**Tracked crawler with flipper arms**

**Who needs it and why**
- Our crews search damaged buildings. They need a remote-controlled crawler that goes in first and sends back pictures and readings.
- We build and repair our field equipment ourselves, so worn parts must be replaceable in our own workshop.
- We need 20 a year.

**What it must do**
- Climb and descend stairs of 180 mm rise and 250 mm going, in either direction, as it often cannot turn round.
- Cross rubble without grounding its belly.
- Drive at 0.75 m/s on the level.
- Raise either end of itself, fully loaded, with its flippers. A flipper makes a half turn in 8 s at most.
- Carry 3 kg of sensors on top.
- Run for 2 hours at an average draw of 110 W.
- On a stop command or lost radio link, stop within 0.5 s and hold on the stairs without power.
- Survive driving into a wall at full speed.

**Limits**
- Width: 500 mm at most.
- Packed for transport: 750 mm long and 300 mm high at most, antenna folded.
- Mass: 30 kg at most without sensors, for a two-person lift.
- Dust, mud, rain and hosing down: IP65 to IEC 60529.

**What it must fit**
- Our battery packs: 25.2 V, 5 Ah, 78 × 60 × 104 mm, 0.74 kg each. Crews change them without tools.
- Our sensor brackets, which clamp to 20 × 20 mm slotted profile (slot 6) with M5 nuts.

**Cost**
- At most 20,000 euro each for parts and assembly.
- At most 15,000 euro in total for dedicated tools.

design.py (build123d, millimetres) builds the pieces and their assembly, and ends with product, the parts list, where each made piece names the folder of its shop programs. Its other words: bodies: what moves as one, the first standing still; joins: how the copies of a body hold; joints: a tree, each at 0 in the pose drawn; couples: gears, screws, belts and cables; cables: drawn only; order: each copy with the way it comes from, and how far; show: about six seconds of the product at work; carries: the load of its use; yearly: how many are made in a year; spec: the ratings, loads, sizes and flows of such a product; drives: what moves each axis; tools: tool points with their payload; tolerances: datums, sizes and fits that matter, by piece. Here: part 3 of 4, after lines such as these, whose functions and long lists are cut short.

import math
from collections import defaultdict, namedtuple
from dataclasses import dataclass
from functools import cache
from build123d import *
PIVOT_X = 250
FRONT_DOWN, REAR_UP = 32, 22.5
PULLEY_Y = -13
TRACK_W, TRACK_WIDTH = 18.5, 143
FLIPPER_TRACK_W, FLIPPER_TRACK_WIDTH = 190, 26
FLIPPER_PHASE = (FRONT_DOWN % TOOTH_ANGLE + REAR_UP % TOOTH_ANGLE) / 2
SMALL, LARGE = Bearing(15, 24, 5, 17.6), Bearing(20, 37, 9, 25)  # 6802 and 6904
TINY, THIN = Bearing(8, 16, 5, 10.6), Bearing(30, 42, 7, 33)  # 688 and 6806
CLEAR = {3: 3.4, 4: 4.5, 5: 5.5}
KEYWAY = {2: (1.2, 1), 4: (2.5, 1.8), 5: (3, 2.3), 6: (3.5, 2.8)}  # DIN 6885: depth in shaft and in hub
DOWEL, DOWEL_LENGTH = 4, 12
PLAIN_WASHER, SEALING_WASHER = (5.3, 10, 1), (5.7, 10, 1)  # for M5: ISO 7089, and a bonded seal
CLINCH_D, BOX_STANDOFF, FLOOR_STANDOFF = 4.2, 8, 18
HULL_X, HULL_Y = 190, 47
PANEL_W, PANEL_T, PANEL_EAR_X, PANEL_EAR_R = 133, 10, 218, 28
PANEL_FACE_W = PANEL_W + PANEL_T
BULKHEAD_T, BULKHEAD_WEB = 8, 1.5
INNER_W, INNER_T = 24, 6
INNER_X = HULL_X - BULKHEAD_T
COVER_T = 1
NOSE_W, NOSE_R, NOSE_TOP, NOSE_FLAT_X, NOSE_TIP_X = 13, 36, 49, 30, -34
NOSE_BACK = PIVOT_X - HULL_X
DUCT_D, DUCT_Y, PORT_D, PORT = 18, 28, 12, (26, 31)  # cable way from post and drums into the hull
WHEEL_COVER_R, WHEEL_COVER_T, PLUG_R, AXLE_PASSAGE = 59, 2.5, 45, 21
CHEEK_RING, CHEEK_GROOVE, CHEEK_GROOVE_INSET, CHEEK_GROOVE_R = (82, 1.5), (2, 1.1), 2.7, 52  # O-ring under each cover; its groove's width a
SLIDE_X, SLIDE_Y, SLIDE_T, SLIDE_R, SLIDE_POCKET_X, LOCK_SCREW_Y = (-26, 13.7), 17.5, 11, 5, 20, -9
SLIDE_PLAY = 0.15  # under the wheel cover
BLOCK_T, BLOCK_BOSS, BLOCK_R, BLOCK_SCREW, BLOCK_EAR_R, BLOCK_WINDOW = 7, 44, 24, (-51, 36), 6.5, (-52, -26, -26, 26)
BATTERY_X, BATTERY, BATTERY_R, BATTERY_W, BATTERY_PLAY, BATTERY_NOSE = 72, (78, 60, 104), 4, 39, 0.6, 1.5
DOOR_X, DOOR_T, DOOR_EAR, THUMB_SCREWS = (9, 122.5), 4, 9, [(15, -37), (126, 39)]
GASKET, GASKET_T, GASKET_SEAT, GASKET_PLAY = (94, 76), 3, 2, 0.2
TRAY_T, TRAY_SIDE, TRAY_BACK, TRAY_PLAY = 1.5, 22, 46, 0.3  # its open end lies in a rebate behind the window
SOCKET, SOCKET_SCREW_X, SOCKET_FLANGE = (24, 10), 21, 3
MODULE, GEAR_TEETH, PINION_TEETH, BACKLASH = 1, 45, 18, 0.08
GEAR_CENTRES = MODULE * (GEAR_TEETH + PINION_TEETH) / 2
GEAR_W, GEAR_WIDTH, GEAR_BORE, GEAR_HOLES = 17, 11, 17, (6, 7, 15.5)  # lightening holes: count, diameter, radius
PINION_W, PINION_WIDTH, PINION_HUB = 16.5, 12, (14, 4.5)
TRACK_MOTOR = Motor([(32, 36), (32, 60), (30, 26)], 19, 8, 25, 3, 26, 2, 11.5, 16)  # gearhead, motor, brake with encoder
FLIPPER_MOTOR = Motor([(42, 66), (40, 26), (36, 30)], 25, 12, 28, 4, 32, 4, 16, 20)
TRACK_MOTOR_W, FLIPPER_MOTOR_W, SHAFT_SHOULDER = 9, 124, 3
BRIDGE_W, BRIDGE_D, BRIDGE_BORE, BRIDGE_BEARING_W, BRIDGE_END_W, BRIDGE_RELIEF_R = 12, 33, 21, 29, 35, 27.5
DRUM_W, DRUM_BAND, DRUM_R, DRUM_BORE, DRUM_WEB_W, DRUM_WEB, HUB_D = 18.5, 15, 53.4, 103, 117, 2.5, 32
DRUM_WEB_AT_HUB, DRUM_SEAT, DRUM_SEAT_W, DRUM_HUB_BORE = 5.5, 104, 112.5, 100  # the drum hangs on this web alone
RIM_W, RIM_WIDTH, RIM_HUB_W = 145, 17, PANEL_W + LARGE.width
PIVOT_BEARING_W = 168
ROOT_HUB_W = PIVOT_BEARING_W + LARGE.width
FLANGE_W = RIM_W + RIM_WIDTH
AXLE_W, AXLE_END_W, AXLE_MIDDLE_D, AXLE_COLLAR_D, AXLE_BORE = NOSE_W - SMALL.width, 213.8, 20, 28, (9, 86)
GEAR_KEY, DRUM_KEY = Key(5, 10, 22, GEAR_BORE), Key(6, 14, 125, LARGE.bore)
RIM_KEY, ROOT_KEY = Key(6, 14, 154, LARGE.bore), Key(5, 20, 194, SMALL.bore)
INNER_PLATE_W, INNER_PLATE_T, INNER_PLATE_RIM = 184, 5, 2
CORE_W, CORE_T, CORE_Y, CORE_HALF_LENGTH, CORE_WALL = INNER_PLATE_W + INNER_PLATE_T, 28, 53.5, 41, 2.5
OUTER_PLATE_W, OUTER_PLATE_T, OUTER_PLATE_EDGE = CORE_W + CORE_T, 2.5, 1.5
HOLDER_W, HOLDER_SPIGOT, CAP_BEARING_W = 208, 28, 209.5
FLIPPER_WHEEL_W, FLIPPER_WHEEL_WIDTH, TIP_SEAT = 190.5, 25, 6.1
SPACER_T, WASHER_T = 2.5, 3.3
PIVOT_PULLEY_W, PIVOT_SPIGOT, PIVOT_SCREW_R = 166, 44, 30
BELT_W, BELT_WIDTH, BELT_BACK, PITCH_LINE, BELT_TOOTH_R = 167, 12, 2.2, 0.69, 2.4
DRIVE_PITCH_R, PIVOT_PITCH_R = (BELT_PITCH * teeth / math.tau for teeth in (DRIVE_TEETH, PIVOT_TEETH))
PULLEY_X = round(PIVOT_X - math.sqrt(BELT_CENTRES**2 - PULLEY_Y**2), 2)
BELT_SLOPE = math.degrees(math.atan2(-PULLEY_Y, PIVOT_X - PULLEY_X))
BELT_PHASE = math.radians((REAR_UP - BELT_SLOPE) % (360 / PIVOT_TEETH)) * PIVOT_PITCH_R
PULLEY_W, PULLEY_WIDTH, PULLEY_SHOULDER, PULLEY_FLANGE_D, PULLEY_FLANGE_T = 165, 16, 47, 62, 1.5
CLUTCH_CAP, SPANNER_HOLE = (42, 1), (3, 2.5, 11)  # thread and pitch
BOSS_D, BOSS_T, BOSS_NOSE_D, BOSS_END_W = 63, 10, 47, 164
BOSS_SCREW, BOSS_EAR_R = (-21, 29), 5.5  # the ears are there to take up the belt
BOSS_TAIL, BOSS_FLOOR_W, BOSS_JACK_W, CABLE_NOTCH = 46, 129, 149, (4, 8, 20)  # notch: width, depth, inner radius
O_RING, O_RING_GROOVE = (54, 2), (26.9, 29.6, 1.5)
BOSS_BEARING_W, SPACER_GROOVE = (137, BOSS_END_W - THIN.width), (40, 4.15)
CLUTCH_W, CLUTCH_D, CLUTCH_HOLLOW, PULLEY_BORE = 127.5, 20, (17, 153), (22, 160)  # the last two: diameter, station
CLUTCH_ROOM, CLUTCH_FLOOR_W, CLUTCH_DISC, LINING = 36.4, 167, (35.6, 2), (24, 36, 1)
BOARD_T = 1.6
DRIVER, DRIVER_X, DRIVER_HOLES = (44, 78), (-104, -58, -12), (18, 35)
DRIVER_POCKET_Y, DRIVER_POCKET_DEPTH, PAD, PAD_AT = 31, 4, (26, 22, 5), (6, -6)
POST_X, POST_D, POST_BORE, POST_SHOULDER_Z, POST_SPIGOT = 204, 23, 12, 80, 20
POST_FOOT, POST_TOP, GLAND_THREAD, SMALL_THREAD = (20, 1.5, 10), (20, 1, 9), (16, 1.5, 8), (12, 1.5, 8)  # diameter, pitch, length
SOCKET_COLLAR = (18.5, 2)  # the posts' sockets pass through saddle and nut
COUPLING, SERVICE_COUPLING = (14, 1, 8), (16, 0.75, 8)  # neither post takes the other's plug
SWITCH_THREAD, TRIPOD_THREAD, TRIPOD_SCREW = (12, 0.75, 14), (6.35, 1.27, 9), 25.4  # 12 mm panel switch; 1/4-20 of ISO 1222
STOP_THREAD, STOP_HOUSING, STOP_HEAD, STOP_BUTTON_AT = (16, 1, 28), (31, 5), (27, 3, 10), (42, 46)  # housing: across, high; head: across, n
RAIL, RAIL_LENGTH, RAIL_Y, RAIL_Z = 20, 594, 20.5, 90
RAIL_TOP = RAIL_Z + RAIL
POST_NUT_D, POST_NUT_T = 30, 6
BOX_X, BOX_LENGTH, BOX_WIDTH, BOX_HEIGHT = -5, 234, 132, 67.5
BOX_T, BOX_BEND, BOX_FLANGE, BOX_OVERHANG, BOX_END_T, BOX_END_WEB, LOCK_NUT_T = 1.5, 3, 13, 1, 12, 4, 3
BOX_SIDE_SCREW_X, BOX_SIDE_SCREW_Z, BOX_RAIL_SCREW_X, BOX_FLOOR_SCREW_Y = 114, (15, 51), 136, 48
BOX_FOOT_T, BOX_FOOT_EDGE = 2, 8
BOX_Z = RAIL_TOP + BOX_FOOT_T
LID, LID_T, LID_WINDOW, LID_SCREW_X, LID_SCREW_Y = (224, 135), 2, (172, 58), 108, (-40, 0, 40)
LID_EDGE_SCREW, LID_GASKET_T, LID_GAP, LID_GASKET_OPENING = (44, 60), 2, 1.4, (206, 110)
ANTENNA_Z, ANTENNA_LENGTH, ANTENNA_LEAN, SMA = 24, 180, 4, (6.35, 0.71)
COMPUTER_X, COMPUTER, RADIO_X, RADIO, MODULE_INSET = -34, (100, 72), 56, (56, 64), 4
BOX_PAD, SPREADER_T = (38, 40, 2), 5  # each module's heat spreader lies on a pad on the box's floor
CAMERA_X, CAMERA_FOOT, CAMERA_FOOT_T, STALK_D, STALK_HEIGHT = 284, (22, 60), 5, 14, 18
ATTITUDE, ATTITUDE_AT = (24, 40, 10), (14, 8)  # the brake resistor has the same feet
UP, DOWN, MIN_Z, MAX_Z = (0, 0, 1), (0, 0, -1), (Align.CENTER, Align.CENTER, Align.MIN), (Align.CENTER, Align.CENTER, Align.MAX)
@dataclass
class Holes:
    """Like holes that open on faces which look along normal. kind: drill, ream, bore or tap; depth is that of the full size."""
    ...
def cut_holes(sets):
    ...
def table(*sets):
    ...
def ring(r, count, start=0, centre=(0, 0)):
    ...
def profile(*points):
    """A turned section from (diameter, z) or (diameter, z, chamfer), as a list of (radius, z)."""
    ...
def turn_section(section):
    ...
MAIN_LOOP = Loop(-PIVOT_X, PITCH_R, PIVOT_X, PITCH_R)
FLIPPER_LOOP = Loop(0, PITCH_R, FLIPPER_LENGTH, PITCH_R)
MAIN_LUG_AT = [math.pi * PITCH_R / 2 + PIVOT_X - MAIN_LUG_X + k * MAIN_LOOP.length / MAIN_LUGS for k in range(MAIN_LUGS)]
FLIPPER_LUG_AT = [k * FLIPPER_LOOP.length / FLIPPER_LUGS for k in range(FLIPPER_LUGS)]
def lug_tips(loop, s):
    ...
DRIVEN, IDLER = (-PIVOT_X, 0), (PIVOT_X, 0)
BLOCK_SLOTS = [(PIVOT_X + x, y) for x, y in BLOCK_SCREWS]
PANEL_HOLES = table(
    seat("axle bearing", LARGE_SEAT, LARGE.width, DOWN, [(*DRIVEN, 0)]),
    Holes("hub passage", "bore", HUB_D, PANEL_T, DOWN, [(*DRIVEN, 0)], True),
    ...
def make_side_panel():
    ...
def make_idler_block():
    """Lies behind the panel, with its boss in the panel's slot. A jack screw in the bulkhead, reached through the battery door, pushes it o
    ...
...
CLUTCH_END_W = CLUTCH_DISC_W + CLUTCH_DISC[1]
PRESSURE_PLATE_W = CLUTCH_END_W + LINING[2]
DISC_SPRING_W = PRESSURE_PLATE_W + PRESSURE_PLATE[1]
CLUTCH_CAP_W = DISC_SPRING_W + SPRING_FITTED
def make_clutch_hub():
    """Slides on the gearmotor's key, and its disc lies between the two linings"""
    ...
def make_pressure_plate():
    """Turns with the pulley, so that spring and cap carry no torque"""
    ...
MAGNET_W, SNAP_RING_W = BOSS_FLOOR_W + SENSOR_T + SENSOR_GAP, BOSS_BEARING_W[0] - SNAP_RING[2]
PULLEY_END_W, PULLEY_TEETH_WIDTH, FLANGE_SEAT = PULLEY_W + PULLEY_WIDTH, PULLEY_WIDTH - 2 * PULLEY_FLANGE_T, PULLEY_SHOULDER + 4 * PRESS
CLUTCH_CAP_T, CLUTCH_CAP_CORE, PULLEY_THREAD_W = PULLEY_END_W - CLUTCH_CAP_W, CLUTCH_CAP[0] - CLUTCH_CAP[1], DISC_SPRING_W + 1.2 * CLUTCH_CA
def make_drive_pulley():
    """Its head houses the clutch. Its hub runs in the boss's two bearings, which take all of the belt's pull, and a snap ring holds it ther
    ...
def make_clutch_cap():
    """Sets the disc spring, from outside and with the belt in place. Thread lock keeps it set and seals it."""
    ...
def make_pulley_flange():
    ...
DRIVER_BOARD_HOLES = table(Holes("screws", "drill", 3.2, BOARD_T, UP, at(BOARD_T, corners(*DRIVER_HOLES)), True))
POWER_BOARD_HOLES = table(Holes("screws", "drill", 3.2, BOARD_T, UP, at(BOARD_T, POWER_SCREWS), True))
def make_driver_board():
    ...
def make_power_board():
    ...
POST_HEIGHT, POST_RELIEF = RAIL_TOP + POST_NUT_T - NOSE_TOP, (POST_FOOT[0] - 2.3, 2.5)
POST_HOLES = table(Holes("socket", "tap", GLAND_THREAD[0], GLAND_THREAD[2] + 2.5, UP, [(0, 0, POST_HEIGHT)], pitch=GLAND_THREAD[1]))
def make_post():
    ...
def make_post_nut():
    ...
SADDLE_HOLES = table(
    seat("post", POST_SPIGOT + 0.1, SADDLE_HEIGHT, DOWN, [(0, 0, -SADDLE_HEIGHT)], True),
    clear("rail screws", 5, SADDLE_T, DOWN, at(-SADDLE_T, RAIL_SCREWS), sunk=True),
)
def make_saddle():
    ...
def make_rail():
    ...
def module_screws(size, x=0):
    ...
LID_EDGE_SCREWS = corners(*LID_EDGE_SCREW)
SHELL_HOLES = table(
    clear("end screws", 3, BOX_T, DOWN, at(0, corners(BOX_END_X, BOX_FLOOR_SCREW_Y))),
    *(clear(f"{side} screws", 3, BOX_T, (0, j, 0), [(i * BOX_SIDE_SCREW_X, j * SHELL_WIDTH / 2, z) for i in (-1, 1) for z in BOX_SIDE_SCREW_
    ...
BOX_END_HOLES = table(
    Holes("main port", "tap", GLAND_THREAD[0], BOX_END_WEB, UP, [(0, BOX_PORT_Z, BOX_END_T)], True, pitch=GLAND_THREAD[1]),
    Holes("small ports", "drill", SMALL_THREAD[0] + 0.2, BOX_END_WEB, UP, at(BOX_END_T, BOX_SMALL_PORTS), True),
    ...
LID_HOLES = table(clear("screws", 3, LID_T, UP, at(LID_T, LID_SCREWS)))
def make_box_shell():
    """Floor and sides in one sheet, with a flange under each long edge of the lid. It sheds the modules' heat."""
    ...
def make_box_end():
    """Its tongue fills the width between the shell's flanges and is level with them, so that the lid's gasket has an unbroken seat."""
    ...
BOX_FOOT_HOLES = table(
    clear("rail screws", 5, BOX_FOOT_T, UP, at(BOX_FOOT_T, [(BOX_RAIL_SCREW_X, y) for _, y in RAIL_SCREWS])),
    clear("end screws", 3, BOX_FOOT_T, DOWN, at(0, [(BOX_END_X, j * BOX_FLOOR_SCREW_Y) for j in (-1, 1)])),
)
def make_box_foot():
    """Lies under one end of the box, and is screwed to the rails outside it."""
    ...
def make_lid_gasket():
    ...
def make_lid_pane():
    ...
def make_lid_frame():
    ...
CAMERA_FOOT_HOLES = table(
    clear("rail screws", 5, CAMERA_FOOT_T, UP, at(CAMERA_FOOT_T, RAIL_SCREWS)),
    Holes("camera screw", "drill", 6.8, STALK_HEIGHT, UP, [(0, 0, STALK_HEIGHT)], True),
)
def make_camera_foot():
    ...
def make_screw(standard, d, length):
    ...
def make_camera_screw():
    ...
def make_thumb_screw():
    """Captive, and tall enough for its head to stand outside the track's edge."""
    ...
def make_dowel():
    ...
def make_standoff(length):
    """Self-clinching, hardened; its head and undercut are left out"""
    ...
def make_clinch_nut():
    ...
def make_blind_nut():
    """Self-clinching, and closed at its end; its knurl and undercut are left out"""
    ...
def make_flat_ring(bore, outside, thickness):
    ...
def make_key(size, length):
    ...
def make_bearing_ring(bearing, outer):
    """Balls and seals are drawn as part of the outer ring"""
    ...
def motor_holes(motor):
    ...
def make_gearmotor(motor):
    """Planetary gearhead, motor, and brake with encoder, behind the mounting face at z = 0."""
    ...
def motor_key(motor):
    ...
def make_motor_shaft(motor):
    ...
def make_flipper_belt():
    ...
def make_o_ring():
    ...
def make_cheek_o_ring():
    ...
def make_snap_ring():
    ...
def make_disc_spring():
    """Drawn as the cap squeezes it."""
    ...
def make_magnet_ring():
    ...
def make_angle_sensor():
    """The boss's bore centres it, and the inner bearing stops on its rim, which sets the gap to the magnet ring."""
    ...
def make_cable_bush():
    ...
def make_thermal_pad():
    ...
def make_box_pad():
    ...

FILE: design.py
SOCKET_NOSE = BATTERY_W + 6 - INNER_W - INNER_T - TRAY_T


def make_battery():
    with BuildPart() as battery:
        with BuildSketch():
            RectangleRounded(*BATTERY[:2], BATTERY_R)
        extrude(amount=BATTERY[2])
        chamfer(battery.faces().sort_by(Axis.Z)[0].edges(), BATTERY_NOSE)
        Box(SOCKET[0] + BATTERY_PLAY + 0.2, SOCKET[1] + BATTERY_PLAY + 0.2, 6, align=MIN_Z, mode=Mode.SUBTRACT)
        with Locations(*((0, y, BATTERY[2]) for y in (-14, 14))):  # finger grip
            Box(40, 16, 8, align=MAX_Z, mode=Mode.SUBTRACT)
    return battery.part


def make_battery_socket():
    with BuildPart() as socket:
        with BuildSketch():
            RectangleRounded(2 * SOCKET_SCREW_X + 9, SOCKET[1] + 5, 3)
            with Locations((-SOCKET_SCREW_X, 0), (SOCKET_SCREW_X, 0)):
                Circle(CLEAR[3] / 2, mode=Mode.SUBTRACT)
        extrude(amount=SOCKET_FLANGE)
        with BuildSketch(Plane.XY.offset(-TRAY_T - 4)):
            RectangleRounded(*SOCKET, 1)
        extrude(amount=TRAY_T + 4 + SOCKET_NOSE)
        chamfer(socket.faces().sort_by(Axis.Z)[-1].edges(), 0.9)
    return socket.part


def make_footed_case():
    """The attitude sensor, or the brake resistor."""
    with BuildPart() as case:
        with BuildSketch():
            RectangleRounded(*ATTITUDE[:2], 3)
            with Locations(*ATTITUDE_FEET):
                Circle(CLEAR[3] / 2, mode=Mode.SUBTRACT)
        extrude(amount=2)
        Box(ATTITUDE[0], ATTITUDE[0], ATTITUDE[2], align=MIN_Z)
    return case.part


def make_slot_nut():
    """Lies in the top slot of a rail whose middle is the origin."""
    half = [(2.9, 9.4), (2.9, 8.2), (5, 8.2), (5, 6.6), (3, 4.6)]
    with BuildPart() as nut:
        with BuildSketch(Plane.YZ):
            Polygon(*half, *((-y, z) for y, z in reversed(half)), align=None)
        extrude(amount=5, both=True)
        Cylinder(2.5, RAIL, mode=Mode.SUBTRACT)
    return nut.part


def threaded_fitting(thread, bore, *steps):
    """A gland or connector: its thread points to -z, and steps (diameter, length, sides) rise from z = 0."""
    with BuildPart() as fitting:
        turn_section(profile((0, -thread[2]), (thread[0], -thread[2], 0.7), (thread[0], 0), (0, 0)))
        z = 0
        for d, length, sides in steps:
            with BuildSketch(Plane.XY.offset(z)):
                RegularPolygon(d / 2, sides) if sides else Circle(d / 2)
            extrude(amount=length)
            z += length
        chamfer(fitting.faces().sort_by(Axis.Z)[-1].edges(), 0.1 * d)
        if bore:
            Hole(bore / 2)
    return fitting.part


def make_large_gland():
    return threaded_fitting(GLAND_THREAD, 7.5, (27, 5, 6), (20, 4, 0), (28, 12, 6), (23, 6, 0))


def make_panel_connector():
    return threaded_fitting(SMALL_THREAD, 5.5, (17.3, 4, 6), (12, 3, 0), (17.3, 9, 6), (14, 6, 0))


def make_post_socket(coupling):
    return threaded_fitting(GLAND_THREAD, coupling[0] - 5, (*SOCKET_COLLAR, 0), (coupling[0], coupling[2], 0))


def post_plug(coupling, bore, *steps):
    """Screws onto a post's socket."""
    with BuildPart() as plug:
        add(threaded_fitting(coupling, bore, *steps))
        Cylinder(coupling[0] / 2, 2 * coupling[2], mode=Mode.SUBTRACT)
    return plug.part


def make_harness_plug():
    return post_plug(COUPLING, 7.5, (27, 3, 6), (20, 4, 0), (28, 12, 6), (23, 6, 0))


def make_service_plug():
    return post_plug(SERVICE_COUPLING, 9, (27, 4, 6), (25, 14, 0), (21, 12, 0))


def make_box_connector():
    return threaded_fitting(GLAND_THREAD, 5, (21, 4, 6), (12, 5, 0), (15, 12, 12), (13, 14, 0), (9, 9, 0))


def make_main_switch():
    return threaded_fitting(SWITCH_THREAD, 0, (14, 3, 0), (10, 9, 0))


def make_stop_button():
    """The yellow housing, with the contacts behind it."""
    (d, _, length), (across, height) = STOP_THREAD, STOP_HOUSING
    return turned_piece(profile((0, -length), (d, -length, 0.7), (d, 0), (across, 0), (across, height, 0.5), (0, height)))


def make_stop_button_head():
    across, neck, height = STOP_HEAD
    return turned_piece(profile((0, 0), (STOP_THREAD[0], 0), (STOP_THREAD[0], neck), (across, neck, 0.5), (across, height - 2, 1.5), (0, height)))


def make_box_vent():
    """Lets the sealed box breathe as it warms and cools, so that it draws no water in"""
    return threaded_fitting(SMALL_THREAD, 0, (17.3, 3, 6), (14, 2, 0))


def make_antenna_socket():
    return threaded_fitting((*SMA, 10), 0, (9.2, 2, 6), (4, 6, 0))


def thin_nut(d, across, thickness):
    with BuildPart() as nut:
        with BuildSketch():
            RegularPolygon(across / 2, 6, major_radius=False)
            Circle(d / 2, mode=Mode.SUBTRACT)
        extrude(amount=thickness)
    return nut.part


def make_antenna_nut():
    return thin_nut(SMA[0], 8, 2)


def make_connector_nut():
    return thin_nut(SMALL_THREAD[0], 15, LOCK_NUT_T)


def make_switch_nut():
    return thin_nut(SWITCH_THREAD[0], 14, LOCK_NUT_T)


def make_stop_button_nut():
    return thin_nut(STOP_THREAD[0], 18, LOCK_NUT_T)


ANTENNA_REACH = 12


def make_antenna():
    """Screwed on along z; the rod is folded up along y."""
    with BuildPart() as antenna:
        turn_section(profile((SMA[0], 0), (12, 0, 0.5), (12, ANTENNA_REACH + 6, 1.5), (0, ANTENNA_REACH + 6), (0, 6.5), (SMA[0], 6.5)))
        rod = profile((0, -7), (11, -7, 1.5), (11, 22), (9.5, 25), (9.5, 110), (8, 114), (7, ANTENNA_LENGTH, 1.5), (0, ANTENNA_LENGTH))
        with BuildSketch(Plane.XY.offset(ANTENNA_REACH + 0.3)):
            Polygon(*rod, align=None)
        revolve(axis=Axis((0, 0, ANTENNA_REACH + 0.3), (0, 1, 0)))
    return antenna.part


def make_module(size, blocks):
    """A bought circuit board with its heat spreader underneath, and its larger parts as (x, y, length, width, height)."""
    with BuildPart() as module:
        with BuildSketch():
            RectangleRounded(*size, 3)
            with Locations(*module_screws(size)):
                Circle(1.6, mode=Mode.SUBTRACT)
        extrude(amount=BOARD_T)
        Box(*BOX_PAD[:2], SPREADER_T, align=MAX_Z)
        for x, y, *block in blocks:
            with Locations((x, y, BOARD_T)):
                Box(*block, align=MIN_Z)
    return module.part


def make_computer():
    return make_module(COMPUTER, [(0, 0, 54, 50, 8), (-42, 0, 10, 50, 9), (42, 0, 10, 36, 9)])


def make_radio():
    return make_module(RADIO, [(-4, 0, 34, 40, 12), (21, 0, 12, 16, 14)])


CAMERA_OUTLINE, CAMERA_WIDTH, LENS = [(-11, 0), (6, 0), (20, 20), (20, 32), (2, 46), (-11, 46)], 32, (26, 13, 4)
HOOD_SCREW = (5, 32)
CAMERA_HOLES = table(
    Holes("foot", "tap", TRIPOD_THREAD[0], TRIPOD_THREAD[2], DOWN, [(0, 0, 0)], True, pitch=TRIPOD_THREAD[1]),
    *(Holes(f"{name} hood screw", "tap", 3, 5, (0, j, 0), [(HOOD_SCREW[0], j * CAMERA_WIDTH / 2, HOOD_SCREW[1])], True) for name, j in (("near", -1), ("far", 1))),
)


def make_camera():
    with BuildPart() as camera:
        with BuildSketch(Plane.XZ):
            Polygon(*CAMERA_OUTLINE, align=None)
        extrude(amount=CAMERA_WIDTH / 2, both=True)
        chamfer(camera.edges(), 1.5)
        cut_holes(CAMERA_HOLES)
    return camera.part


def make_lens():
    return turned_piece(profile((0, 0), (LENS[1] - 4, 0), (LENS[1] - 4, LENS[2] - 2), (LENS[1] - 8, LENS[2] - 0.5), (0, LENS[2])))


# ================================================================ places
def flipper_angle(side, end):
    """Seen from outside that side, anticlockwise from x; end is -1 or 1 along that side's x."""
    rise = -FRONT_DOWN if (end < 0) == (side == "left") else REAR_UP
    return rise if end > 0 else 180 - rise


def resting_pose():
    """Pitch and height at which the lugs of the front flipper tips and of the rear wheels touch the floor."""
    tips = [Vector(x, j * y) for s in MAIN_LUG_AT for x, y in lug_tips(MAIN_LOOP, s) for j in (1, -1)]  # left and right
    for end in (-1, 1):
        tips += [Vector(p).rotate(Axis.Z, flipper_angle("left", end)) + Vector(end * PIVOT_X, 0) for s in FLIPPER_LUG_AT for p in lug_tips(FLIPPER_LOOP, s)]
    slope = max(min((r.Y - f.Y) / (r.X - f.X) for r in tips if r.X > 0) for f in tips if f.X < 0)
    pitch = math.degrees(math.atan(slope))
    return pitch, -min(p.rotate(Axis.Z, -pitch).Y for p in tips)


BODY_PITCH, BODY_Z = resting_pose()
BODY = Pos(Z=BODY_Z) * Rot(Y=BODY_PITCH)
SIDES = {"left": BODY * Rot(X=90), "right": BODY * Rot(Z=180) * Rot(X=90)}
CORNERS = {"left front": ("left", -1), "left rear": ("left", 1), "right rear": ("right", -1), "right front": ("right", 1)}
ENDS = {"front": ("left", "left front", "right front"), "rear": ("right", "right rear", "left rear")}  # the side driven there, its corner, the idler corner
NOSES = {end: SIDES[side] * Pos(-PIVOT_X, 0) for end, (side, *_) in ENDS.items()}
PIVOTS = {corner: SIDES[side] * Pos(end * PIVOT_X, 0) for corner, (side, end) in CORNERS.items()}
FLIPPERS = {corner: PIVOTS[corner] * Rot(Z=flipper_angle(*CORNERS[corner])) for corner in CORNERS}
DRIVES = {corner: SIDES[side] * Pos(end * PULLEY_X, PULLEY_Y) for corner, (side, end) in CORNERS.items()}
CASES = {"left": "Attitude sensor", "right": "Brake resistor"}
POST_SOCKETS = {"front": "Service socket", "rear": "Post socket"}
BOX = BODY * Pos(BOX_X, 0, BOX_Z)
OVER = Rot(X=180)

SCREWS = {
    ("ISO7380", 3, 4): ["Camera hood screw"],
    ("ISO7380", 3, 6): ["Deck screw, thread lock", "Floor screw, thread lock", "Power board screw, thread lock", "Driver board screw, thread lock", "Module screw, thread lock", "Box side screw, thread lock"],
    ("ISO7380", 3, 8): [
        "Inner core screw, thread lock", "Outer core screw, thread lock", "Hub cap screw, thread lock", "Case screw, thread lock", "Strip screw, thread lock",
        "Track gearmotor screw, thread lock", "Wheel cover screw, thread lock", "Box floor screw, thread lock",
    ],
    ("ISO7380", 3, 10): ["Socket screw, thread lock", "Lid screw, nylon patch"],
    ("ISO7380", 4, 4): ["Grease plug, nylon patch"],
    ("ISO7380", 5, 8): ["Box rail screw, thread lock"],
    ("ISO7380", 5, 10): ["Camera foot screw, thread lock"],
    ("ISO7380", 5, 12): ["Inner tip screw, thread lock", "Outer tip screw, thread lock"],
    ("ISO7380", 5, 16): ["Idler block screw, nylon patch"],
    ("ISO7380", 5, 20): ["Panel screw, thread lock", "Boss screw, nylon patch"],
    ("ISO4762", 3, 16): ["Inner plate screw, thread lock"],
    ("ISO4762", 3, 30): ["Bridge screw, thread lock"],
    ("ISO4762", 5, 16): ["Nose screw, thread lock", "Take-up screw"],
    ("ISO10642", 3, 8): ["Flange screw, thread lock"],
    ("ISO10642", 3, 10): ["Keel screw, nylon patch"],
    ("ISO10642", 4, 12): ["Pivot pulley screw, thread lock", "Flipper gearmotor screw, thread lock"],
    ("ISO10642", 5, 10): ["Saddle screw, thread lock"],
    ("ISO10642", 5, 12): ["Axle screw, thread lock"],
    ("ISO4026", 4, 10): ["Take-up lock screw", "Belt jack screw, nylon patch", "Spacer screw, thread lock"],
    ("ISO4026", 5, 16): ["Idler jack screw, nylon patch"],
}
SCREW_OF = {piece: screw for screw, pieces in SCREWS.items() for piece in pieces}

Copy = namedtuple("Copy", "name place station body")
COPIES = defaultdict(list)


def fit(piece, places, station=None, body="frame"):
    for place in places if isinstance(places, list) else [places]:
        COPIES[piece].append(Copy(f"{piece}-{len(COPIES[piece]) + 1}", place, station, body))


def in_holes(place, holes, lift=0):
    return [place * hole * Pos(Z=lift) for hole in holes.places]


def fit_set_screw(piece, place, holes, reach, station):
    """Its tip bears on something so far behind the hole's mouth."""
    fit(piece, in_holes(place, holes, SCREW_OF[piece][2] - reach), station)


def fit_bearing(name, place, station, outer_body, inner_body):
    fit(f"{name} bearing outer ring", place, station, outer_body)
    fit(f"{name} bearing inner ring", place, station, inner_body)


def key_place(shaft, key):
    return shaft * Location(Plane((key.shaft / 2 - KEYWAY[key.size][0], 0, key.at), x_dir=UP, z_dir=(1, 0, 0)))

def fit_hull():
    deck, floor = BODY * Pos(Z=HULL_Y), BODY * Pos(Z=-HULL_Y - COVER_T)
    fit("Deck", deck)
    fit("Deck screw, thread lock", in_holes(deck, DECK_HOLES["screws"]))
    fit("Floor", floor)
    fit("Floor screw, thread lock", [floor * Pos(p) * OVER for p in COVER_ROWS + COVER_ENDS])
    fit("Floor standoff", [floor * Pos(p) for p in POWER_SCREWS])
    board, keel = floor * Pos(Z=FLOOR_STANDOFF), floor * OVER
    fit("Power board", board)
    fit("Power board screw, thread lock", in_holes(board, POWER_BOARD_HOLES["screws"]))
    fit("Keel nut", [floor * Pos(*p, COVER_T) for p in KEEL_SCREWS])
    fit("Keel", keel)
    fit("Keel gasket", keel * Pos(Z=GASKET_SEAT) * OVER)
    fit("Keel screw, nylon patch", in_holes(keel, KEEL_HOLES["screws"]))
    for y in STRIP_ROWS:
        fit("Slide strip", floor * Pos(0, y) * OVER)
        fit("Strip screw, thread lock", in_holes(floor * Pos(0, y) * OVER, STRIP_HOLES["screws"]))


def fit_end(end):
    nose, (side, *_) = NOSES[end], ENDS[end]
    fit("Nose", nose, end)
    fit("Idler slide", nose * Pos(Z=SLIDE_DEPTH - NOSE_W) * OVER, end)
    fit("Sealing washer", in_holes(nose, NOSE_HOLES["take-up screw"]), end)
    fit("Take-up screw", in_holes(nose, NOSE_HOLES["take-up screw"], SEALING_WASHER[2]), end)
    fit_set_screw("Take-up lock screw", nose, NOSE_HOLES["lock screw"], SLIDE_X[0] - NOSE_TIP_X, end)
    bulkhead = nose * Location(Plane((NOSE_BACK + BULKHEAD_T, 0, 0), x_dir=UP, z_dir=(-1, 0, 0)))
    fit("Bulkhead", bulkhead, end)
    fit("Cable bush", bulkhead * Pos(0, DUCT_Y), end)
    fit("Nose screw, thread lock", in_holes(bulkhead, BULKHEAD_HOLES["nose screws"]), end)
    fit("Nose dowel", in_holes(nose, NOSE_HOLES["dowels"], -DOWEL_LENGTH / 2), end)
    fit("Panel dowel", [place for name in ("near", "far") for place in in_holes(bulkhead, BULKHEAD_HOLES[f"{name} panel dowel"], -DOWEL_LENGTH / 2)], end)
    fit_set_screw("Idler jack screw, nylon patch", bulkhead, BULKHEAD_HOLES["jack screw"], PIVOT_X + BLOCK_SCREW[0] - BLOCK_EAR_R - INNER_X, end)
    fit("Inner plate screw, thread lock", in_holes(bulkhead, BULKHEAD_HOLES["inner plate screws"]), end)
    motor, rotor = nose * Pos(GEAR_CENTRES, 0, TRACK_MOTOR_W), f"{side} pinion"
    shaft = motor * Rot(Z=180 + 180 / PINION_TEETH)
    fit("Track gearmotor", motor, end)
    fit("Track gearmotor shaft", shaft, end, rotor)
    fit("Track gearmotor screw, thread lock", in_holes(nose, NOSE_HOLES["gearmotor screws"])[2:], end)
    fit("Pinion key", key_place(shaft, motor_key(TRACK_MOTOR)), end, rotor)
    fit("Pinion", shaft * Pos(Z=PINION_W + PINION_WIDTH - TRACK_MOTOR_W) * OVER, end, rotor)
    bridge = nose * Pos(GEAR_CENTRES, 0, BRIDGE_W)
    fit("Pinion bridge", bridge, end)
    fit("Bridge screw, thread lock", in_holes(bridge, BRIDGE_HOLES["screws"]), end)
    fit_bearing("Bridge", bridge * Pos(Z=BRIDGE_BEARING_W - BRIDGE_W), end, "frame", rotor)


def fit_side(side):
    frame = SIDES[side]
    panel, inner, door = (frame * Pos(Z=w) for w in (PANEL_W, INNER_W, PANEL_FACE_W))
    fit("Side panel", panel, side)
    fit("Panel screw, thread lock", in_holes(panel, PANEL_HOLES["panel screws"]), side)
    fit("Idler block", panel * Pos(*IDLER, -BLOCK_T), side)
    fit("Idler block screw, nylon patch", [door * Pos(p) for p in BLOCK_SLOTS], side)
    fit("Inner plate", inner, side)
    for piece in ("Main track", "Main cord"):
        fit(piece, frame * Pos(Z=TRACK_W + TRACK_WIDTH / 2) * Rot(Z=180 if side == "right" else 0), side)
    for x in DRIVER_X:
        board = panel * Pos(x, 0) * Rot(Y=180)
        fit("Driver board", board, side)
        fit("Driver board screw, thread lock", in_holes(board, DRIVER_BOARD_HOLES["screws"]), side)
        fit("Thermal pad", board * Pos(*PAD_AT, -DRIVER_POCKET_DEPTH), side)
    tray_face = frame * Pos(BATTERY_X, 0, INNER_W + INNER_T)
    fit("Battery tray", tray_face * Location(Plane((0, -TRAY_SOCKET_Z, 0), x_dir=(-1, 0, 0), z_dir=(0, 1, 0))), side)
    fit("Battery socket", tray_face * Pos(Z=TRAY_T), side)
    fit("Socket screw, thread lock", in_holes(inner, INNER_HOLES["socket screws"], TRAY_T + SOCKET_FLANGE), side)
    fit("Battery", frame * Pos(BATTERY_X, 0, BATTERY_W), side)
    fit("Battery door", door, side)
    fit("Door gasket", door * Pos(BATTERY_X, 0, GASKET_SEAT) * OVER, side)
    fit("Thumb screw", in_holes(panel, PANEL_HOLES["thumb screws"], DOOR_T), side)
    fit(CASES[side], inner * Pos(ATTITUDE_AT) * OVER, side)
    fit("Case screw, thread lock", [inner * Pos(x, y, -2) * OVER for x, y in ATTITUDE_SCREWS], side)


def fit_axle(corner):
    (_, end), axle, body = CORNERS[corner], PIVOTS[corner], f"{corner} axle"
    cheek = axle * Pos(Z=NOSE_W) * Rot(Z=0 if end < 0 else 180)
    fit("Cheek O-ring", cheek * Pos(Z=CHEEK_RING[1] / 2 - CHEEK_GROOVE[1]) * (Pos() if end < 0 else OVER), corner)
    fit("Wheel cover", cheek * (Pos() if end < 0 else Pos(Z=WHEEL_COVER_T) * OVER), corner)
    fit("Wheel cover screw, thread lock", in_holes(cheek, WHEEL_COVER_HOLES["cover screws"]), corner)
    fit("Grease plug, nylon patch", [cheek * Pos(p) * OVER for p in ring(PLUG_R, 2, 90)], corner)
    fit_bearing("Nose", axle * Pos(Z=AXLE_W - (0 if end < 0 else SLIDE_PLAY)), corner, "frame", body)
    fit_bearing("Panel", axle * Pos(Z=PANEL_W), corner, "frame", body)
    stack = [("Axle", AXLE_W), ("Drum", DRUM_W), ("Drum seal", DRUM_W), ("Drum hub", DRUM_SEAT_W), ("Rim wheel", RIM_HUB_W), ("Wheel flange", FLANGE_W), ("Root wheel", ROOT_HUB_W), ("Root spacer", ROOT_FACE_W)]
    stack += [("Axle washer", CAP_BEARING_W + SMALL.width), ("Axle screw, thread lock", CAP_BEARING_W + SMALL.width + WASHER_T)] + [("Gear", GEAR_W)] * (end < 0)
    for piece, w in stack:
        fit(piece, axle * Pos(Z=w), corner, body)
    for piece, key in [("Drum key", DRUM_KEY), ("Rim key", RIM_KEY), ("Root key", ROOT_KEY)] + [("Gear key", GEAR_KEY)] * (end < 0):
        fit(piece, key_place(axle, key), corner, body)
    fit("Flange screw, thread lock", in_holes(axle * Pos(Z=FLANGE_W), FLANGE_HOLES["screws"]), corner, body)


def fit_flipper(corner):
    (side, end), flipper = CORNERS[corner], FLIPPERS[corner]
    body, axle, tip_body = (f"{corner} {part}" for part in ("flipper", "axle", "tip wheel"))
    inner, outer, cap, tip = flipper * Pos(Z=INNER_PLATE_W), flipper * Pos(Z=OUTER_PLATE_W), flipper * Pos(Z=CAP_W), flipper * Pos(TIP)
    # A front pulley is screwed on two holes further round than a rear one, which brings its teeth to the belt's.
    pulley, hand = flipper * Rot(Z=120 * end if "front" in corner else 0), -1 if side == "left" else 1
    for piece, place in (
        ("Pivot pulley", pulley * Pos(Z=PIVOT_PULLEY_W)), ("Inner flipper plate", inner), ("Flipper core", flipper * Pos(Z=CORE_W)), ("Outer flipper plate", outer),
        ("Bearing holder", flipper * Pos(Z=HOLDER_W)), ("Hub cap", cap), ("Tip axle", tip * Pos(Z=CORE_W)), ("Tip spacer", tip * Pos(Z=OUTER_PLATE_W - SPACER_T)),
        *((piece, flipper * Pos(Z=FLIPPER_TRACK_W + FLIPPER_TRACK_WIDTH / 2) * (OVER if hand < 0 else Pos())) for piece in ("Flipper track", "Flipper cord")),
        ("Pivot pulley screw, thread lock", in_holes(inner, INNER_FLIPPER_HOLES["pulley screws"])),
        ("Inner core screw, thread lock", in_holes(inner, INNER_FLIPPER_HOLES["core screws"])), ("Inner tip screw, thread lock", inner * Pos(TIP) * OVER),
        ("Outer core screw, thread lock", in_holes(outer, OUTER_FLIPPER_HOLES["core screws"])), ("Outer tip screw, thread lock", outer * Pos(*TIP, OUTER_PLATE_T)),
        ("Hub cap screw, thread lock", in_holes(cap, CAP_HOLES["screws"])),
    ):
        fit(piece, place, corner, body)
    fit_bearing("Pivot", flipper * Pos(Z=PIVOT_BEARING_W), corner, body, axle)
    fit_bearing("Cap", flipper * Pos(Z=CAP_BEARING_W), corner, body, axle)
    fit("Tip wheel", tip * Rot(Z=hand * FLIPPER_PHASE) * Pos(Z=FLIPPER_WHEEL_W), corner, tip_body)
    fit_bearing("Inboard tip", tip * Pos(Z=FLIPPER_WHEEL_W + TIP_SEAT - SMALL.width), corner, tip_body, body)
    fit_bearing("Outboard tip", tip * Pos(Z=FLIPPER_WHEEL_END_W - TIP_SEAT), corner, tip_body, body)


def fit_flipper_drive(corner):
    (side, end), drive, body = CORNERS[corner], DRIVES[corner], f"{corner} pulley"
    toward_pivot = drive * Rot(Z=BELT_SLOPE if end > 0 else 180 - BELT_SLOPE)
    shaft = toward_pivot * Rot(Z=180 + end * math.degrees(BELT_PHASE / DRIVE_PITCH_R))
    boss = drive * Pos(Z=PANEL_FACE_W) * Rot(Z=0 if end > 0 else 180)
    fit("Drive boss", boss, corner)
    fit("Boss O-ring", boss * Pos(Z=O_RING_GROOVE[2] - O_RING[1] / 2), corner)
    fit("Boss screw, nylon patch", [boss * Pos(*p, BOSS_T) for p in BOSS_EARS], corner)
    fit_set_screw("Belt jack screw, nylon patch", boss, BOSS_HOLES["jack screws"], BOSS_SCREW[0] - 2.5 - BOSS_EAR_X, corner)
    fit_set_screw("Spacer screw, thread lock", boss, BOSS_HOLES["spacer screw"], (BOSS_D - SPACER_GROOVE[0]) / 2, corner)
    fit("Flipper gearmotor screw, thread lock", in_holes(boss, BOSS_HOLES["gearmotor screws"]), corner)
    for piece, w in (("Flipper gearmotor", FLIPPER_MOTOR_W), ("Angle sensor", BOSS_FLOOR_W), ("Boss spacer", BOSS_SPACER_W)):
        fit(piece, drive * Pos(Z=w), corner)
    fit("Flipper belt", toward_pivot * Pos(Z=BELT_W + BELT_WIDTH / 2) * (OVER if end < 0 else Pos()), corner)
    for name, w in zip(("Inner boss", "Outer boss"), BOSS_BEARING_W):
        fit_bearing(name, drive * Pos(Z=w), corner, "frame", body)
    fit("Clutch key", key_place(shaft * Pos(Z=FLIPPER_MOTOR_W), motor_key(FLIPPER_MOTOR)), corner, body)
    for piece, w in (
        ("Flipper gearmotor shaft", FLIPPER_MOTOR_W), ("Clutch hub", CLUTCH_W), ("Inner lining", CLUTCH_FLOOR_W), ("Outer lining", CLUTCH_END_W),
        ("Pressure plate", PRESSURE_PLATE_W), ("Disc spring", DISC_SPRING_W), ("Clutch cap", CLUTCH_CAP_W), ("Drive pulley", PULLEY_W), ("Inner pulley flange", PULLEY_W),
        ("Outer pulley flange", PULLEY_END_W - PULLEY_FLANGE_T), ("Snap ring", SNAP_RING_W), ("Magnet ring", MAGNET_W),
    ):
        fit(piece, shaft * Pos(Z=w), corner, body)


def fit_rail():
    rails = BODY * Pos(Z=RAIL_Z + RAIL / 2)
    for side, y in zip(SIDES, (-RAIL_Y, RAIL_Y)):
        fit("Rail", rails * Pos(0, y), side)
        fit("Slot nut", [rails * Pos(x, y) for x in (-CAMERA_X, BOX_X - BOX_RAIL_SCREW_X, BOX_X + BOX_RAIL_SCREW_X, CAMERA_X)], side)
        fit("Slot nut", [rails * Pos(x, y) * OVER for x in (-POST_X, POST_X)], side)
    for end, turn in zip(ENDS, (180, 0)):
        post, foot = BODY * Rot(Z=turn) * Pos(POST_X, 0), BODY * Rot(Z=turn) * Pos(CAMERA_X, 0, RAIL_TOP)
        fit("Post", post * Pos(Z=NOSE_TOP), end)
        fit("Saddle", post * Pos(Z=RAIL_Z), end)
        fit("Saddle screw, thread lock", in_holes(post * Pos(Z=RAIL_Z), SADDLE_HOLES["rail screws"]), end)
        fit("Post nut", post * Pos(Z=RAIL_TOP), end)
        fit(POST_SOCKETS[end], post * Pos(Z=RAIL_TOP + POST_NUT_T), end)
        fit("Service plug" if end == "front" else "Harness plug", post * Pos(Z=RAIL_TOP + POST_NUT_T + SOCKET_COLLAR[1]), end)
        fit("Camera foot", foot, end)
        fit("Camera foot screw, thread lock", in_holes(foot, CAMERA_FOOT_HOLES["rail screws"]), end)
        fit("Camera screw, thread lock", foot * OVER, end)
        fit("Camera", foot * Pos(Z=STALK_HEIGHT), end)
        fit("Camera hood screw", [place for name in ("near", "far") for place in in_holes(foot * Pos(Z=STALK_HEIGHT), CAMERA_HOLES[f"{name} hood screw"])], end)
        fit("Camera lens", foot * Pos(CAMERA_OUTLINE[2][0], 0, STALK_HEIGHT + LENS[0]) * Rot(Y=90), end)


def fit_box():
    fit("Box shell", BOX)
    for foot in (BOX * Rot(Z=turn) * Pos(Z=-BOX_FOOT_T) for turn in (180, 0)):
        fit("Box foot", foot)
        fit("Box floor screw, thread lock", in_holes(foot, BOX_FOOT_HOLES["end screws"]))
        fit("Box rail washer", in_holes(foot, BOX_FOOT_HOLES["rail screws"]))
        fit("Box rail screw, thread lock", in_holes(foot, BOX_FOOT_HOLES["rail screws"], PLAIN_WASHER[2]))
    fit("Lid nut", [BOX * Pos(*p, BOX_HEIGHT - BOX_T) * OVER for p in LID_EDGE_SCREWS])
    for piece, size, x in (("Computer", COMPUTER, COMPUTER_X), ("Radio", RADIO, RADIO_X)):
        fit("Box standoff", [BOX * Pos(p) for p in module_screws(size, x)])
        fit("Box thermal pad", BOX * Pos(x, 0, BOX_T))
        fit(piece, BOX * Pos(x, 0, BOX_STANDOFF))
        fit("Module screw, thread lock", [BOX * Pos(*p, BOX_STANDOFF + BOARD_T) for p in module_screws(size, x)])
    front, rear = ("Box connector", "Box vent", "Panel connector", "Panel connector"), ("Box gland", "Main switch", "Box vent", "Panel connector")
    for end, turn, fittings in (("front", -90, front), ("rear", 90, rear)):
        wall = BOX * Rot(Z=turn) * Rot(X=90) * Pos(Z=BOX_LENGTH / 2 - BOX_END_T)
        fit("Box end", wall, end)
        for button in in_holes(wall, BOX_END_HOLES["stop button"]):
            fit("Stop button", button, end)
            fit("Stop button head", button * Pos(Z=STOP_HOUSING[1]), end)
            fit("Stop button nut", button * Pos(Z=-BOX_END_WEB) * OVER, end)
        for piece, place in zip(fittings, in_holes(wall, BOX_END_HOLES["main port"]) + in_holes(wall, BOX_END_HOLES["small ports"])):
            fit(piece, place, end)
            if nut := {"Panel connector": "Connector nut", "Box vent": "Connector nut", "Main switch": "Switch nut"}.get(piece):
                fit(nut, place * Pos(Z=-BOX_END_WEB) * OVER, end)
    for side in SIDES:
        fit("Box side screw, thread lock", in_holes(BOX, SHELL_HOLES[f"{side} screws"]), side)
    socket, pane = BOX * Rot(X=90) * Pos(0, ANTENNA_Z, BOX_WIDTH / 2), BOX * Pos(Z=BOX_HEIGHT + LID_GAP)
    fit("Antenna socket", socket * OVER)
    fit("Antenna nut", socket * Pos(Z=BOX_T))
    fit("Antenna", socket * Pos(Z=BOX_T + 2) * Rot(Z=ANTENNA_LEAN))
    fit("Lid gasket", pane * OVER)
    fit("Lid pane", pane)
    fit("Lid frame", pane * Pos(Z=LID_T))
    fit("Lid screw, nylon patch", in_holes(pane * Pos(Z=LID_T), LID_HOLES["screws"]))


fit_hull()
for station in ENDS:
    fit_end(station)
for station in SIDES:
    fit_side(station)
for station in CORNERS:
    fit_axle(station)
    fit_flipper(station)
    fit_flipper_drive(station)
fit_rail()
fit_box()

BEARING_OF = {"Nose": SMALL, "Panel": LARGE, "Pivot": LARGE, "Cap": SMALL, "Inboard tip": SMALL, "Outboard tip": SMALL, "Inner boss": THIN, "Outer boss": THIN, "Bridge": TINY}
KEY_OF = {"Gear key": GEAR_KEY, "Drum key": DRUM_KEY, "Rim key": RIM_KEY, "Root key": ROOT_KEY, "Pinion key": motor_key(TRACK_MOTOR), "Clutch key": motor_key(FLIPPER_MOTOR)}


def placed(piece, shape):
    return [copy.place * shape for copy in COPIES[piece]]


def screws(piece):
    return placed(piece, make_screw(*SCREW_OF[piece]))


def keys(piece):
    return placed(piece, make_key(*KEY_OF[piece][:2]))


def rings(bearing, which):
    return placed(f"{bearing} bearing {which} ring", make_bearing_ring(BEARING_OF[bearing], which == "outer"))


if __name__ == "__main__":
    assembly = Compound(children=[
        *placed("Deck", make_deck()),  # Deck
        *placed("Floor", make_floor()),  # Floor
        *placed("Floor standoff", make_standoff(FLOOR_STANDOFF)),  # Floor standoff
        *placed("Power board", make_power_board()),  # Power board
        *placed("Slide strip", make_slide_strip()),  # Slide strip
        *placed("Keel", make_keel()),  # Keel
        *placed("Keel gasket", make_keel_gasket()),  # Keel gasket
        *placed("Keel nut", make_blind_nut()),  # Keel nut
        *placed("Nose", make_nose()),  # Nose
        *placed("Idler slide", make_idler_slide()),  # Idler slide
        *placed("Sealing washer", make_flat_ring(*SEALING_WASHER)),  # Sealing washer
        *placed("Bulkhead", make_bulkhead()),  # Bulkhead
        *placed("Cable bush", make_cable_bush()),  # Cable bush
        *placed("Nose dowel", make_dowel()),  # Nose dowel
        *placed("Track gearmotor", make_gearmotor(TRACK_MOTOR)),  # Track gearmotor
        *placed("Track gearmotor shaft", make_motor_shaft(TRACK_MOTOR)),  # Track gearmotor shaft
        *placed("Pinion", make_pinion()),  # Pinion
        *placed("Pinion bridge", make_pinion_bridge()),  # Pinion bridge
        *placed("Side panel", make_side_panel()),  # Side panel
        *placed("Panel dowel", make_dowel()),  # Panel dowel
        *placed("Idler block", make_idler_block()),  # Idler block
        *placed("Inner plate", make_inner_plate()),  # Inner plate
        *placed("Main track", make_main_track()),  # Main track
        *placed("Main cord", make_main_cord()),  # Main cord
        *placed("Driver board", make_driver_board()),  # Driver board
        *placed("Thermal pad", make_thermal_pad()),  # Thermal pad
        *placed("Battery tray", make_battery_tray()),  # Battery tray
        *placed("Battery socket", make_battery_socket()),  # Battery socket
        *placed("Battery", make_battery()),  # Battery
        *placed("Battery door", make_battery_door()),  # Battery door
        *placed("Door gasket", make_door_gasket()),  # Door gasket
        *placed("Thumb screw", make_thumb_screw()),  # Thumb screw
        *placed("Attitude sensor", make_footed_case()),  # Attitude sensor
        *placed("Brake resistor", make_footed_case()),  # Brake resistor
        *placed("Wheel cover", make_wheel_cover()),  # Wheel cover
        *placed("Cheek O-ring", make_cheek_o_ring()),  # Cheek O-ring
        *placed("Drum seal", make_drum_seal()),  # Drum seal
        *placed("Axle", make_axle()),  # Axle
        *placed("Drum", make_drum()),  # Drum
        *placed("Drum hub", make_drum_hub()),  # Drum hub
        *placed("Rim wheel", make_rim_wheel()),  # Rim wheel
        *placed("Wheel flange", make_wheel_flange()),  # Wheel flange
        *placed("Root wheel", make_root_wheel()),  # Root wheel
        *placed("Root spacer", make_bearing_spacer()),  # Root spacer
        *placed("Axle washer", make_axle_washer()),  # Axle washer
        *placed("Gear", make_gear()),  # Gear
        *placed("Pivot pulley", make_pivot_pulley()),  # Pivot pulley
        *placed("Inner flipper plate", make_inner_flipper_plate()),  # Inner flipper plate
        *placed("Flipper core", make_flipper_core()),  # Flipper core
        *placed("Outer flipper plate", make_outer_flipper_plate()),  # Outer flipper plate
        *placed("Bearing holder", make_bearing_holder()),  # Bearing holder
        *placed("Hub cap", make_hub_cap()),  # Hub cap
        *placed("Tip axle", make_tip_axle()),  # Tip axle
        *placed("Tip spacer", make_bearing_spacer()),  # Tip spacer
        *placed("Flipper track", make_flipper_track()),  # Flipper track
        *placed("Flipper cord", make_flipper_cord()),  # Flipper cord
        *placed("Tip wheel", make_tip_wheel()),  # Tip wheel
        *placed("Flipper gearmotor", make_gearmotor(FLIPPER_MOTOR)),  # Flipper gearmotor
        *placed("Drive boss", make_drive_boss()),  # Drive boss
        *placed("Boss O-ring", make_o_ring()),  # Boss O-ring
        *placed("Boss spacer", make_boss_spacer()),  # Boss spacer
        *placed("Angle sensor", make_angle_sensor()),  # Angle sensor
        *placed("Flipper belt", make_flipper_belt()),  # Flipper belt
        *placed("Flipper gearmotor shaft", make_motor_shaft(FLIPPER_MOTOR)),  # Flipper gearmotor shaft
        *placed("Clutch hub", make_clutch_hub()),  # Clutch hub
        *placed("Inner lining", make_flat_ring(*LINING)),  # Inner lining
        *placed("Outer lining", make_flat_ring(*LINING)),  # Outer lining
        *placed("Pressure plate", make_pressure_plate()),  # Pressure plate
        *placed("Disc spring", make_disc_spring()),  # Disc spring
        *placed("Clutch cap", make_clutch_cap()),  # Clutch cap
        *placed("Drive pulley", make_drive_pulley()),  # Drive pulley
        *placed("Inner pulley flange", make_pulley_flange()),  # Inner pulley flange
        *placed("Outer pulley flange", make_pulley_flange()),  # Outer pulley flange
        *placed("Snap ring", make_snap_ring()),  # Snap ring
        *placed("Magnet ring", make_magnet_ring()),  # Magnet ring
        *placed("Rail", make_rail()),  # Rail
        *placed("Slot nut", make_slot_nut()),  # Slot nut
        *placed("Post", make_post()),  # Post
        *placed("Saddle", make_saddle()),  # Saddle
        *placed("Post nut", make_post_nut()),  # Post nut
        *placed("Post socket", make_post_socket(COUPLING)),  # Post socket
        *placed("Service socket", make_post_socket(SERVICE_COUPLING)),  # Service socket
        *placed("Service plug", make_service_plug()),  # Service plug

        *placed("Camera foot", make_camera_foot()),  # Camera foot
        *placed("Camera screw, thread lock", make_camera_screw()),  # Camera screw, thread lock
        *placed("Camera", make_camera()),  # Camera
        *placed("Camera lens", make_lens()),  # Camera lens
        *placed("Harness plug", make_harness_plug()),  # Harness plug
        *placed("Box shell", make_box_shell()),  # Box shell
        *placed("Lid nut", make_clinch_nut()),  # Lid nut
        *placed("Box standoff", make_standoff(BOX_STANDOFF)),  # Box standoff
        *placed("Box thermal pad", make_box_pad()),  # Box thermal pad
        *placed("Computer", make_computer()),  # Computer
        *placed("Radio", make_radio()),  # Radio
        *placed("Box end", make_box_end()),  # Box end
        *placed("Box foot", make_box_foot()),  # Box foot
        *placed("Box rail washer", make_flat_ring(*PLAIN_WASHER)),  # Box rail washer
        *placed("Box vent", make_box_vent()),  # Box vent
        *placed("Box connector", make_box_connector()),  # Box connector
        *placed("Panel connector", make_panel_connector()),  # Panel connector
        *placed("Connector nut", make_connector_nut()),  # Connector nut
        *placed("Box gland", make_large_gland()),  # Box gland
        *placed("Main switch", make_main_switch()),  # Main switch
        *placed("Switch nut", make_switch_nut()),  # Switch nut
        *placed("Stop button", make_stop_button()),  # Stop button
        *placed("Stop button head", make_stop_button_head()),  # Stop button head
        *placed("Stop button nut", make_stop_button_nut()),  # Stop button nut
        *placed("Antenna socket", make_antenna_socket()),  # Antenna socket
        *placed("Antenna nut", make_antenna_nut()),  # Antenna nut
        *placed("Antenna", make_antenna()),  # Antenna
        *placed("Lid gasket", make_lid_gasket()),  # Lid gasket
        *placed("Lid pane", make_lid_pane()),  # Lid pane
        *placed("Lid frame", make_lid_frame()),  # Lid frame
        *rings("Nose", "outer"),  # Nose bearing outer ring
        *rings("Nose", "inner"),  # Nose bearing inner ring
        *rings("Panel", "outer"),  # Panel bearing outer ring
        *rings("Panel", "inner"),  # Panel bearing inner ring
        *rings("Pivot", "outer"),  # Pivot bearing outer ring
        *rings("Pivot", "inner"),  # Pivot bearing inner ring
        *rings("Cap", "outer"),  # Cap bearing outer ring
        *rings("Cap", "inner"),  # Cap bearing inner ring
        *rings("Inboard tip", "outer"),  # Inboard tip bearing outer ring
        *rings("Inboard tip", "inner"),  # Inboard tip bearing inner ring
        *rings("Outboard tip", "outer"),  # Outboard tip bearing outer ring
        *rings("Outboard tip", "inner"),  # Outboard tip bearing inner ring
        *rings("Inner boss", "outer"),  # Inner boss bearing outer ring
        *rings("Inner boss", "inner"),  # Inner boss bearing inner ring
        *rings("Outer boss", "outer"),  # Outer boss bearing outer ring
        *rings("Outer boss", "inner"),  # Outer boss bearing inner ring
        *rings("Bridge", "outer"),  # Bridge bearing outer ring
        *rings("Bridge", "inner"),  # Bridge bearing inner ring
        *keys("Pinion key"),  # Pinion key
        *keys("Drum key"),  # Drum key
        *keys("Rim key"),  # Rim key
        *keys("Root key"),  # Root key
        *keys("Gear key"),  # Gear key
        *keys("Clutch key"),  # Clutch key
        *screws("Deck screw, thread lock"),  # Deck screw, thread lock
        *screws("Floor screw, thread lock"),  # Floor screw, thread lock
        *screws("Power board screw, thread lock"),  # Power board screw, thread lock
        *screws("Strip screw, thread lock"),  # Strip screw, thread lock
        *screws("Keel screw, nylon patch"),  # Keel screw, nylon patch
        *screws("Nose screw, thread lock"),  # Nose screw, thread lock
        *screws("Inner plate screw, thread lock"),  # Inner plate screw, thread lock
        *screws("Track gearmotor screw, thread lock"),  # Track gearmotor screw, thread lock
        *screws("Bridge screw, thread lock"),  # Bridge screw, thread lock
        *screws("Take-up screw"),  # Take-up screw
        *screws("Take-up lock screw"),  # Take-up lock screw
        *screws("Idler jack screw, nylon patch"),  # Idler jack screw, nylon patch
        *screws("Idler block screw, nylon patch"),  # Idler block screw, nylon patch
        *screws("Panel screw, thread lock"),  # Panel screw, thread lock
        *screws("Driver board screw, thread lock"),  # Driver board screw, thread lock
        *screws("Socket screw, thread lock"),  # Socket screw, thread lock
        *screws("Case screw, thread lock"),  # Case screw, thread lock
        *screws("Wheel cover screw, thread lock"),  # Wheel cover screw, thread lock
        *screws("Grease plug, nylon patch"),  # Grease plug, nylon patch
        *screws("Axle screw, thread lock"),  # Axle screw, thread lock
        *screws("Flange screw, thread lock"),  # Flange screw, thread lock
        *screws("Pivot pulley screw, thread lock"),  # Pivot pulley screw, thread lock
        *screws("Inner core screw, thread lock"),  # Inner core screw, thread lock
        *screws("Inner tip screw, thread lock"),  # Inner tip screw, thread lock
        *screws("Outer core screw, thread lock"),  # Outer core screw, thread lock
        *screws("Outer tip screw, thread lock"),  # Outer tip screw, thread lock
        *screws("Hub cap screw, thread lock"),  # Hub cap screw, thread lock
        *screws("Flipper gearmotor screw, thread lock"),  # Flipper gearmotor screw, thread lock
        *screws("Boss screw, nylon patch"),  # Boss screw, nylon patch
        *screws("Belt jack screw, nylon patch"),  # Belt jack screw, nylon patch
        *screws("Spacer screw, thread lock"),  # Spacer screw, thread lock
        *screws("Saddle screw, thread lock"),  # Saddle screw, thread lock
        *screws("Camera foot screw, thread lock"),  # Camera foot screw, thread lock
        *screws("Camera hood screw"),  # Camera hood screw
        *screws("Box rail screw, thread lock"),  # Box rail screw, thread lock
        *screws("Box floor screw, thread lock"),  # Box floor screw, thread lock
        *screws("Module screw, thread lock"),  # Module screw, thread lock
        *screws("Box side screw, thread lock"),  # Box side screw, thread lock
        *screws("Lid screw, nylon patch"),  # Lid screw, nylon patch
    ])


# ================================================================ product
def copies(piece, station=None):
    return [copy for copy in COPIES[piece] if station in (None, copy.station)]


def one(piece, station=None):
    return copies(piece, station)[0].name


def point(frame, *xyz):
    return [round(v, 3) for v in (frame * Pos(*xyz)).position]


def way(frame, *xyz):
    return [round(v, 6) for v in ((frame * Pos(*xyz)).position - frame.position).normalized()]


def thread(male, size, start, end):
    return {"male": male, "d": size[0], "pitch": size[1], "from": [0, 0, start], "to": [0, 0, end]}


def threads_in(sets):
    return [{"male": False, "d": h.d, "pitch": h.pitch, "from": list(p), "to": list(Vector(p) - Vector(h.normal) * h.depth)} for h in sets.values() if h.kind == "tap" for p in h.points]


def made(material, finish, folder=None, **more):
    return {"folder": folder, "material": material, "finish": finish, **more}


def bought(name, finish, grams, material=None, **more):
    return {"bought": name, "finish": finish, "grams": grams, **({"material": material} if material else {}), **more}


def fitting(name, finish, grams, size):
    return bought(name, finish, grams, threads=[thread(True, size, 0, -size[2])])


def post_socket(name, grams, coupling):
    threads = [thread(True, GLAND_THREAD, 0, -GLAND_THREAD[2]), thread(True, coupling, SOCKET_COLLAR[1] + coupling[2], SOCKET_COLLAR[1])]
    return bought(f"sealed circular socket, panel thread M16x1.5, {name}", "black plastic", grams, threads=threads)


PLATE, SHEET, HIGH_STRENGTH, GEAR_STEEL, RUBBER = "aluminium 6061-T6", "aluminium 5052-H32", "aluminium 7075-T6", "alloy steel 42CrMo4", "rubber NR"
RED, BRIGHT, BLACK, TREAD = "#e01e3c anodised", "aluminium", "#221c20 anodised", "#45484e rubber"
TRACK_GEARMOTOR = "brushless motor 24 V 150 W with planetary gearhead 32 mm, 24:1, 350 rpm, 5 N m rated, 6.6 N m briefly, with encoder and spring-applied brake 0.2 N m"
FLIPPER_GEARMOTOR = "brushless motor 24 V 50 W with planetary gearhead 42 mm, 546:1, 9.5 rpm, 15 N m rated, 22.5 N m briefly, with encoder and spring-applied brake 0.1 N m"
CAMERA = "sealed wide-angle USB camera 5 V 1 W, with lead and M8 plug"
STOP_BUTTON = "sealed emergency stop button M16x1, IP65, latching, released by a pull, direct-opening contact 30 V 2 A"
BEARINGS = {  # those that are bought by name, with the grams of the outer and the inner ring
    LARGE: ("deep groove ball bearing 6904-2RS 20x37x9", 25, 12),
    THIN: ("deep groove ball bearing 6806-2RS 30x42x7", 16, 8),
}


def bearing_ring(bearing, which):
    if bearing not in BEARINGS:
        return {"bought": {SMALL: "BEARING 6802", TINY: "BEARING 688"}[bearing]}
    name, outer, inner = BEARINGS[bearing]
    return bought(name, "steel", outer if which == "outer" else inner, "bearing steel 100Cr6")


MADE = {
    "Side panel": made(PLATE, RED), "Bulkhead": made(PLATE, BLACK), "Inner plate": made(PLATE, BRIGHT), "Idler block": made(PLATE, RED),
    "Nose": made(PLATE, BLACK, threads=threads_in(NOSE_HOLES)), "Idler slide": made(PLATE, BRIGHT), "Wheel cover": made(PLATE, RED), "Drum seal": made("rubber NBR", "black rubber"),
    "Deck": made(SHEET, BRIGHT), "Floor": made(HIGH_STRENGTH, BLACK), "Slide strip": made("HDPE", "white plastic"), "Keel": made(PLATE, BLACK), "Keel gasket": made("foam", "black foam"),
    "Battery door": made(PLATE, RED), "Door gasket": made("foam", "black foam"), "Battery tray": made(SHEET, BRIGHT),
    "Axle": made(HIGH_STRENGTH, BRIGHT), "Drum": made(PLATE, BRIGHT), "Drum hub": made(PLATE, BRIGHT), "Rim wheel": made(PLATE, RED), "Wheel flange": made(PLATE, RED),
    "Gear": made(GEAR_STEEL, "steel"), "Pinion": made(GEAR_STEEL, "steel"), "Pinion bridge": made(PLATE, BRIGHT), "Main track": made(RUBBER, TREAD), "Flipper track": made(RUBBER, TREAD),
    "Inner flipper plate": made(PLATE, RED), "Outer flipper plate": made(PLATE, RED), "Flipper core": made(PLATE, BRIGHT), "Pivot pulley": made(PLATE, RED),
    "Root wheel": made(PLATE, BRIGHT), "Tip wheel": made("acetal (POM)", "black plastic"), "Tip axle": made(HIGH_STRENGTH, BRIGHT),
    "Tip spacer": made(HIGH_STRENGTH, BRIGHT, "bearing_spacer"), "Root spacer": made(HIGH_STRENGTH, BRIGHT, "bearing_spacer"), "Axle washer": made(GEAR_STEEL, "steel"),
    "Bearing holder": made(PLATE, BRIGHT), "Hub cap": made(SHEET, RED), "Drive boss": made(PLATE, RED), "Boss spacer": made(PLATE, BRIGHT), "Clutch hub": made("stainless steel 420", "stainless steel"),
    "Drive pulley": made(PLATE, BRIGHT, threads=[thread(False, CLUTCH_CAP, PULLEY_WIDTH, PULLEY_THREAD_W - PULLEY_W)]),
    "Clutch cap": made(PLATE, BRIGHT, threads=[thread(True, CLUTCH_CAP, 0, CLUTCH_CAP_T)]), "Pressure plate": made("stainless steel 304", "stainless steel"),
    "Inner pulley flange": made(PLATE, BRIGHT, "pulley_flange"), "Outer pulley flange": made(PLATE, BRIGHT, "pulley_flange"),
    "Driver board": made("FR4", "green"), "Power board": made("FR4", "green"),
    "Post": made(PLATE, RED, threads=[thread(True, POST_FOOT, 0, -POST_FOOT[2]), thread(True, POST_TOP, POST_HEIGHT, POST_HEIGHT - POST_TOP[2]), *threads_in(POST_HOLES)]),
    "Post nut": made(PLATE, RED, threads=[thread(False, POST_TOP, 0, POST_NUT_T)]), "Saddle": made(PLATE, BRIGHT), "Rail": made("aluminium 6063-T6", BRIGHT),
    "Box shell": made(SHEET, BLACK), "Box end": made(PLATE, BLACK), "Box foot": made(SHEET, BRIGHT), "Lid gasket": made("foam", "black foam"),
    "Lid pane": made("PC", "clear"), "Lid frame": made(SHEET, BRIGHT), "Camera foot": made(PLATE, BRIGHT),
}
BOUGHT = {
    "Track gearmotor": bought(TRACK_GEARMOTOR, "#30343a paint", 540, threads=threads_in(motor_holes(TRACK_MOTOR))),
    "Track gearmotor shaft": bought(TRACK_GEARMOTOR, "steel", 16),
    "Flipper gearmotor": bought(FLIPPER_GEARMOTOR, "#30343a paint", 680, threads=threads_in(motor_holes(FLIPPER_MOTOR))),
    "Flipper gearmotor shaft": bought(FLIPPER_GEARMOTOR, "steel", 32),
    "Main cord": bought("endless woven aramid sleeve 1360 x 141, rubberised, with nylon tooth facing", "black rubber", 302, "fabric"),
    "Flipper cord": bought("endless woven aramid sleeve 660 x 24, rubberised, with nylon tooth facing", "black rubber", 25, "fabric"),
    "Flipper belt": bought("toothed belt 464-8M-12, 8 mm pitch, carbon cord", "black rubber", 25, "rubber CR"),
    "Boss O-ring": {"bought": f"ORING {O_RING[0]}x{O_RING[1]}"},
    "Snap ring": bought("snap ring SW 30 for a shaft", "blackened steel", 2.5, "spring steel", flexible=True),
    **{piece: bought("moulded friction ring 36x24x1, friction 0.35 dry on steel", "#5a4632 plastic", 1) for piece in ("Inner lining", "Outer lining")},
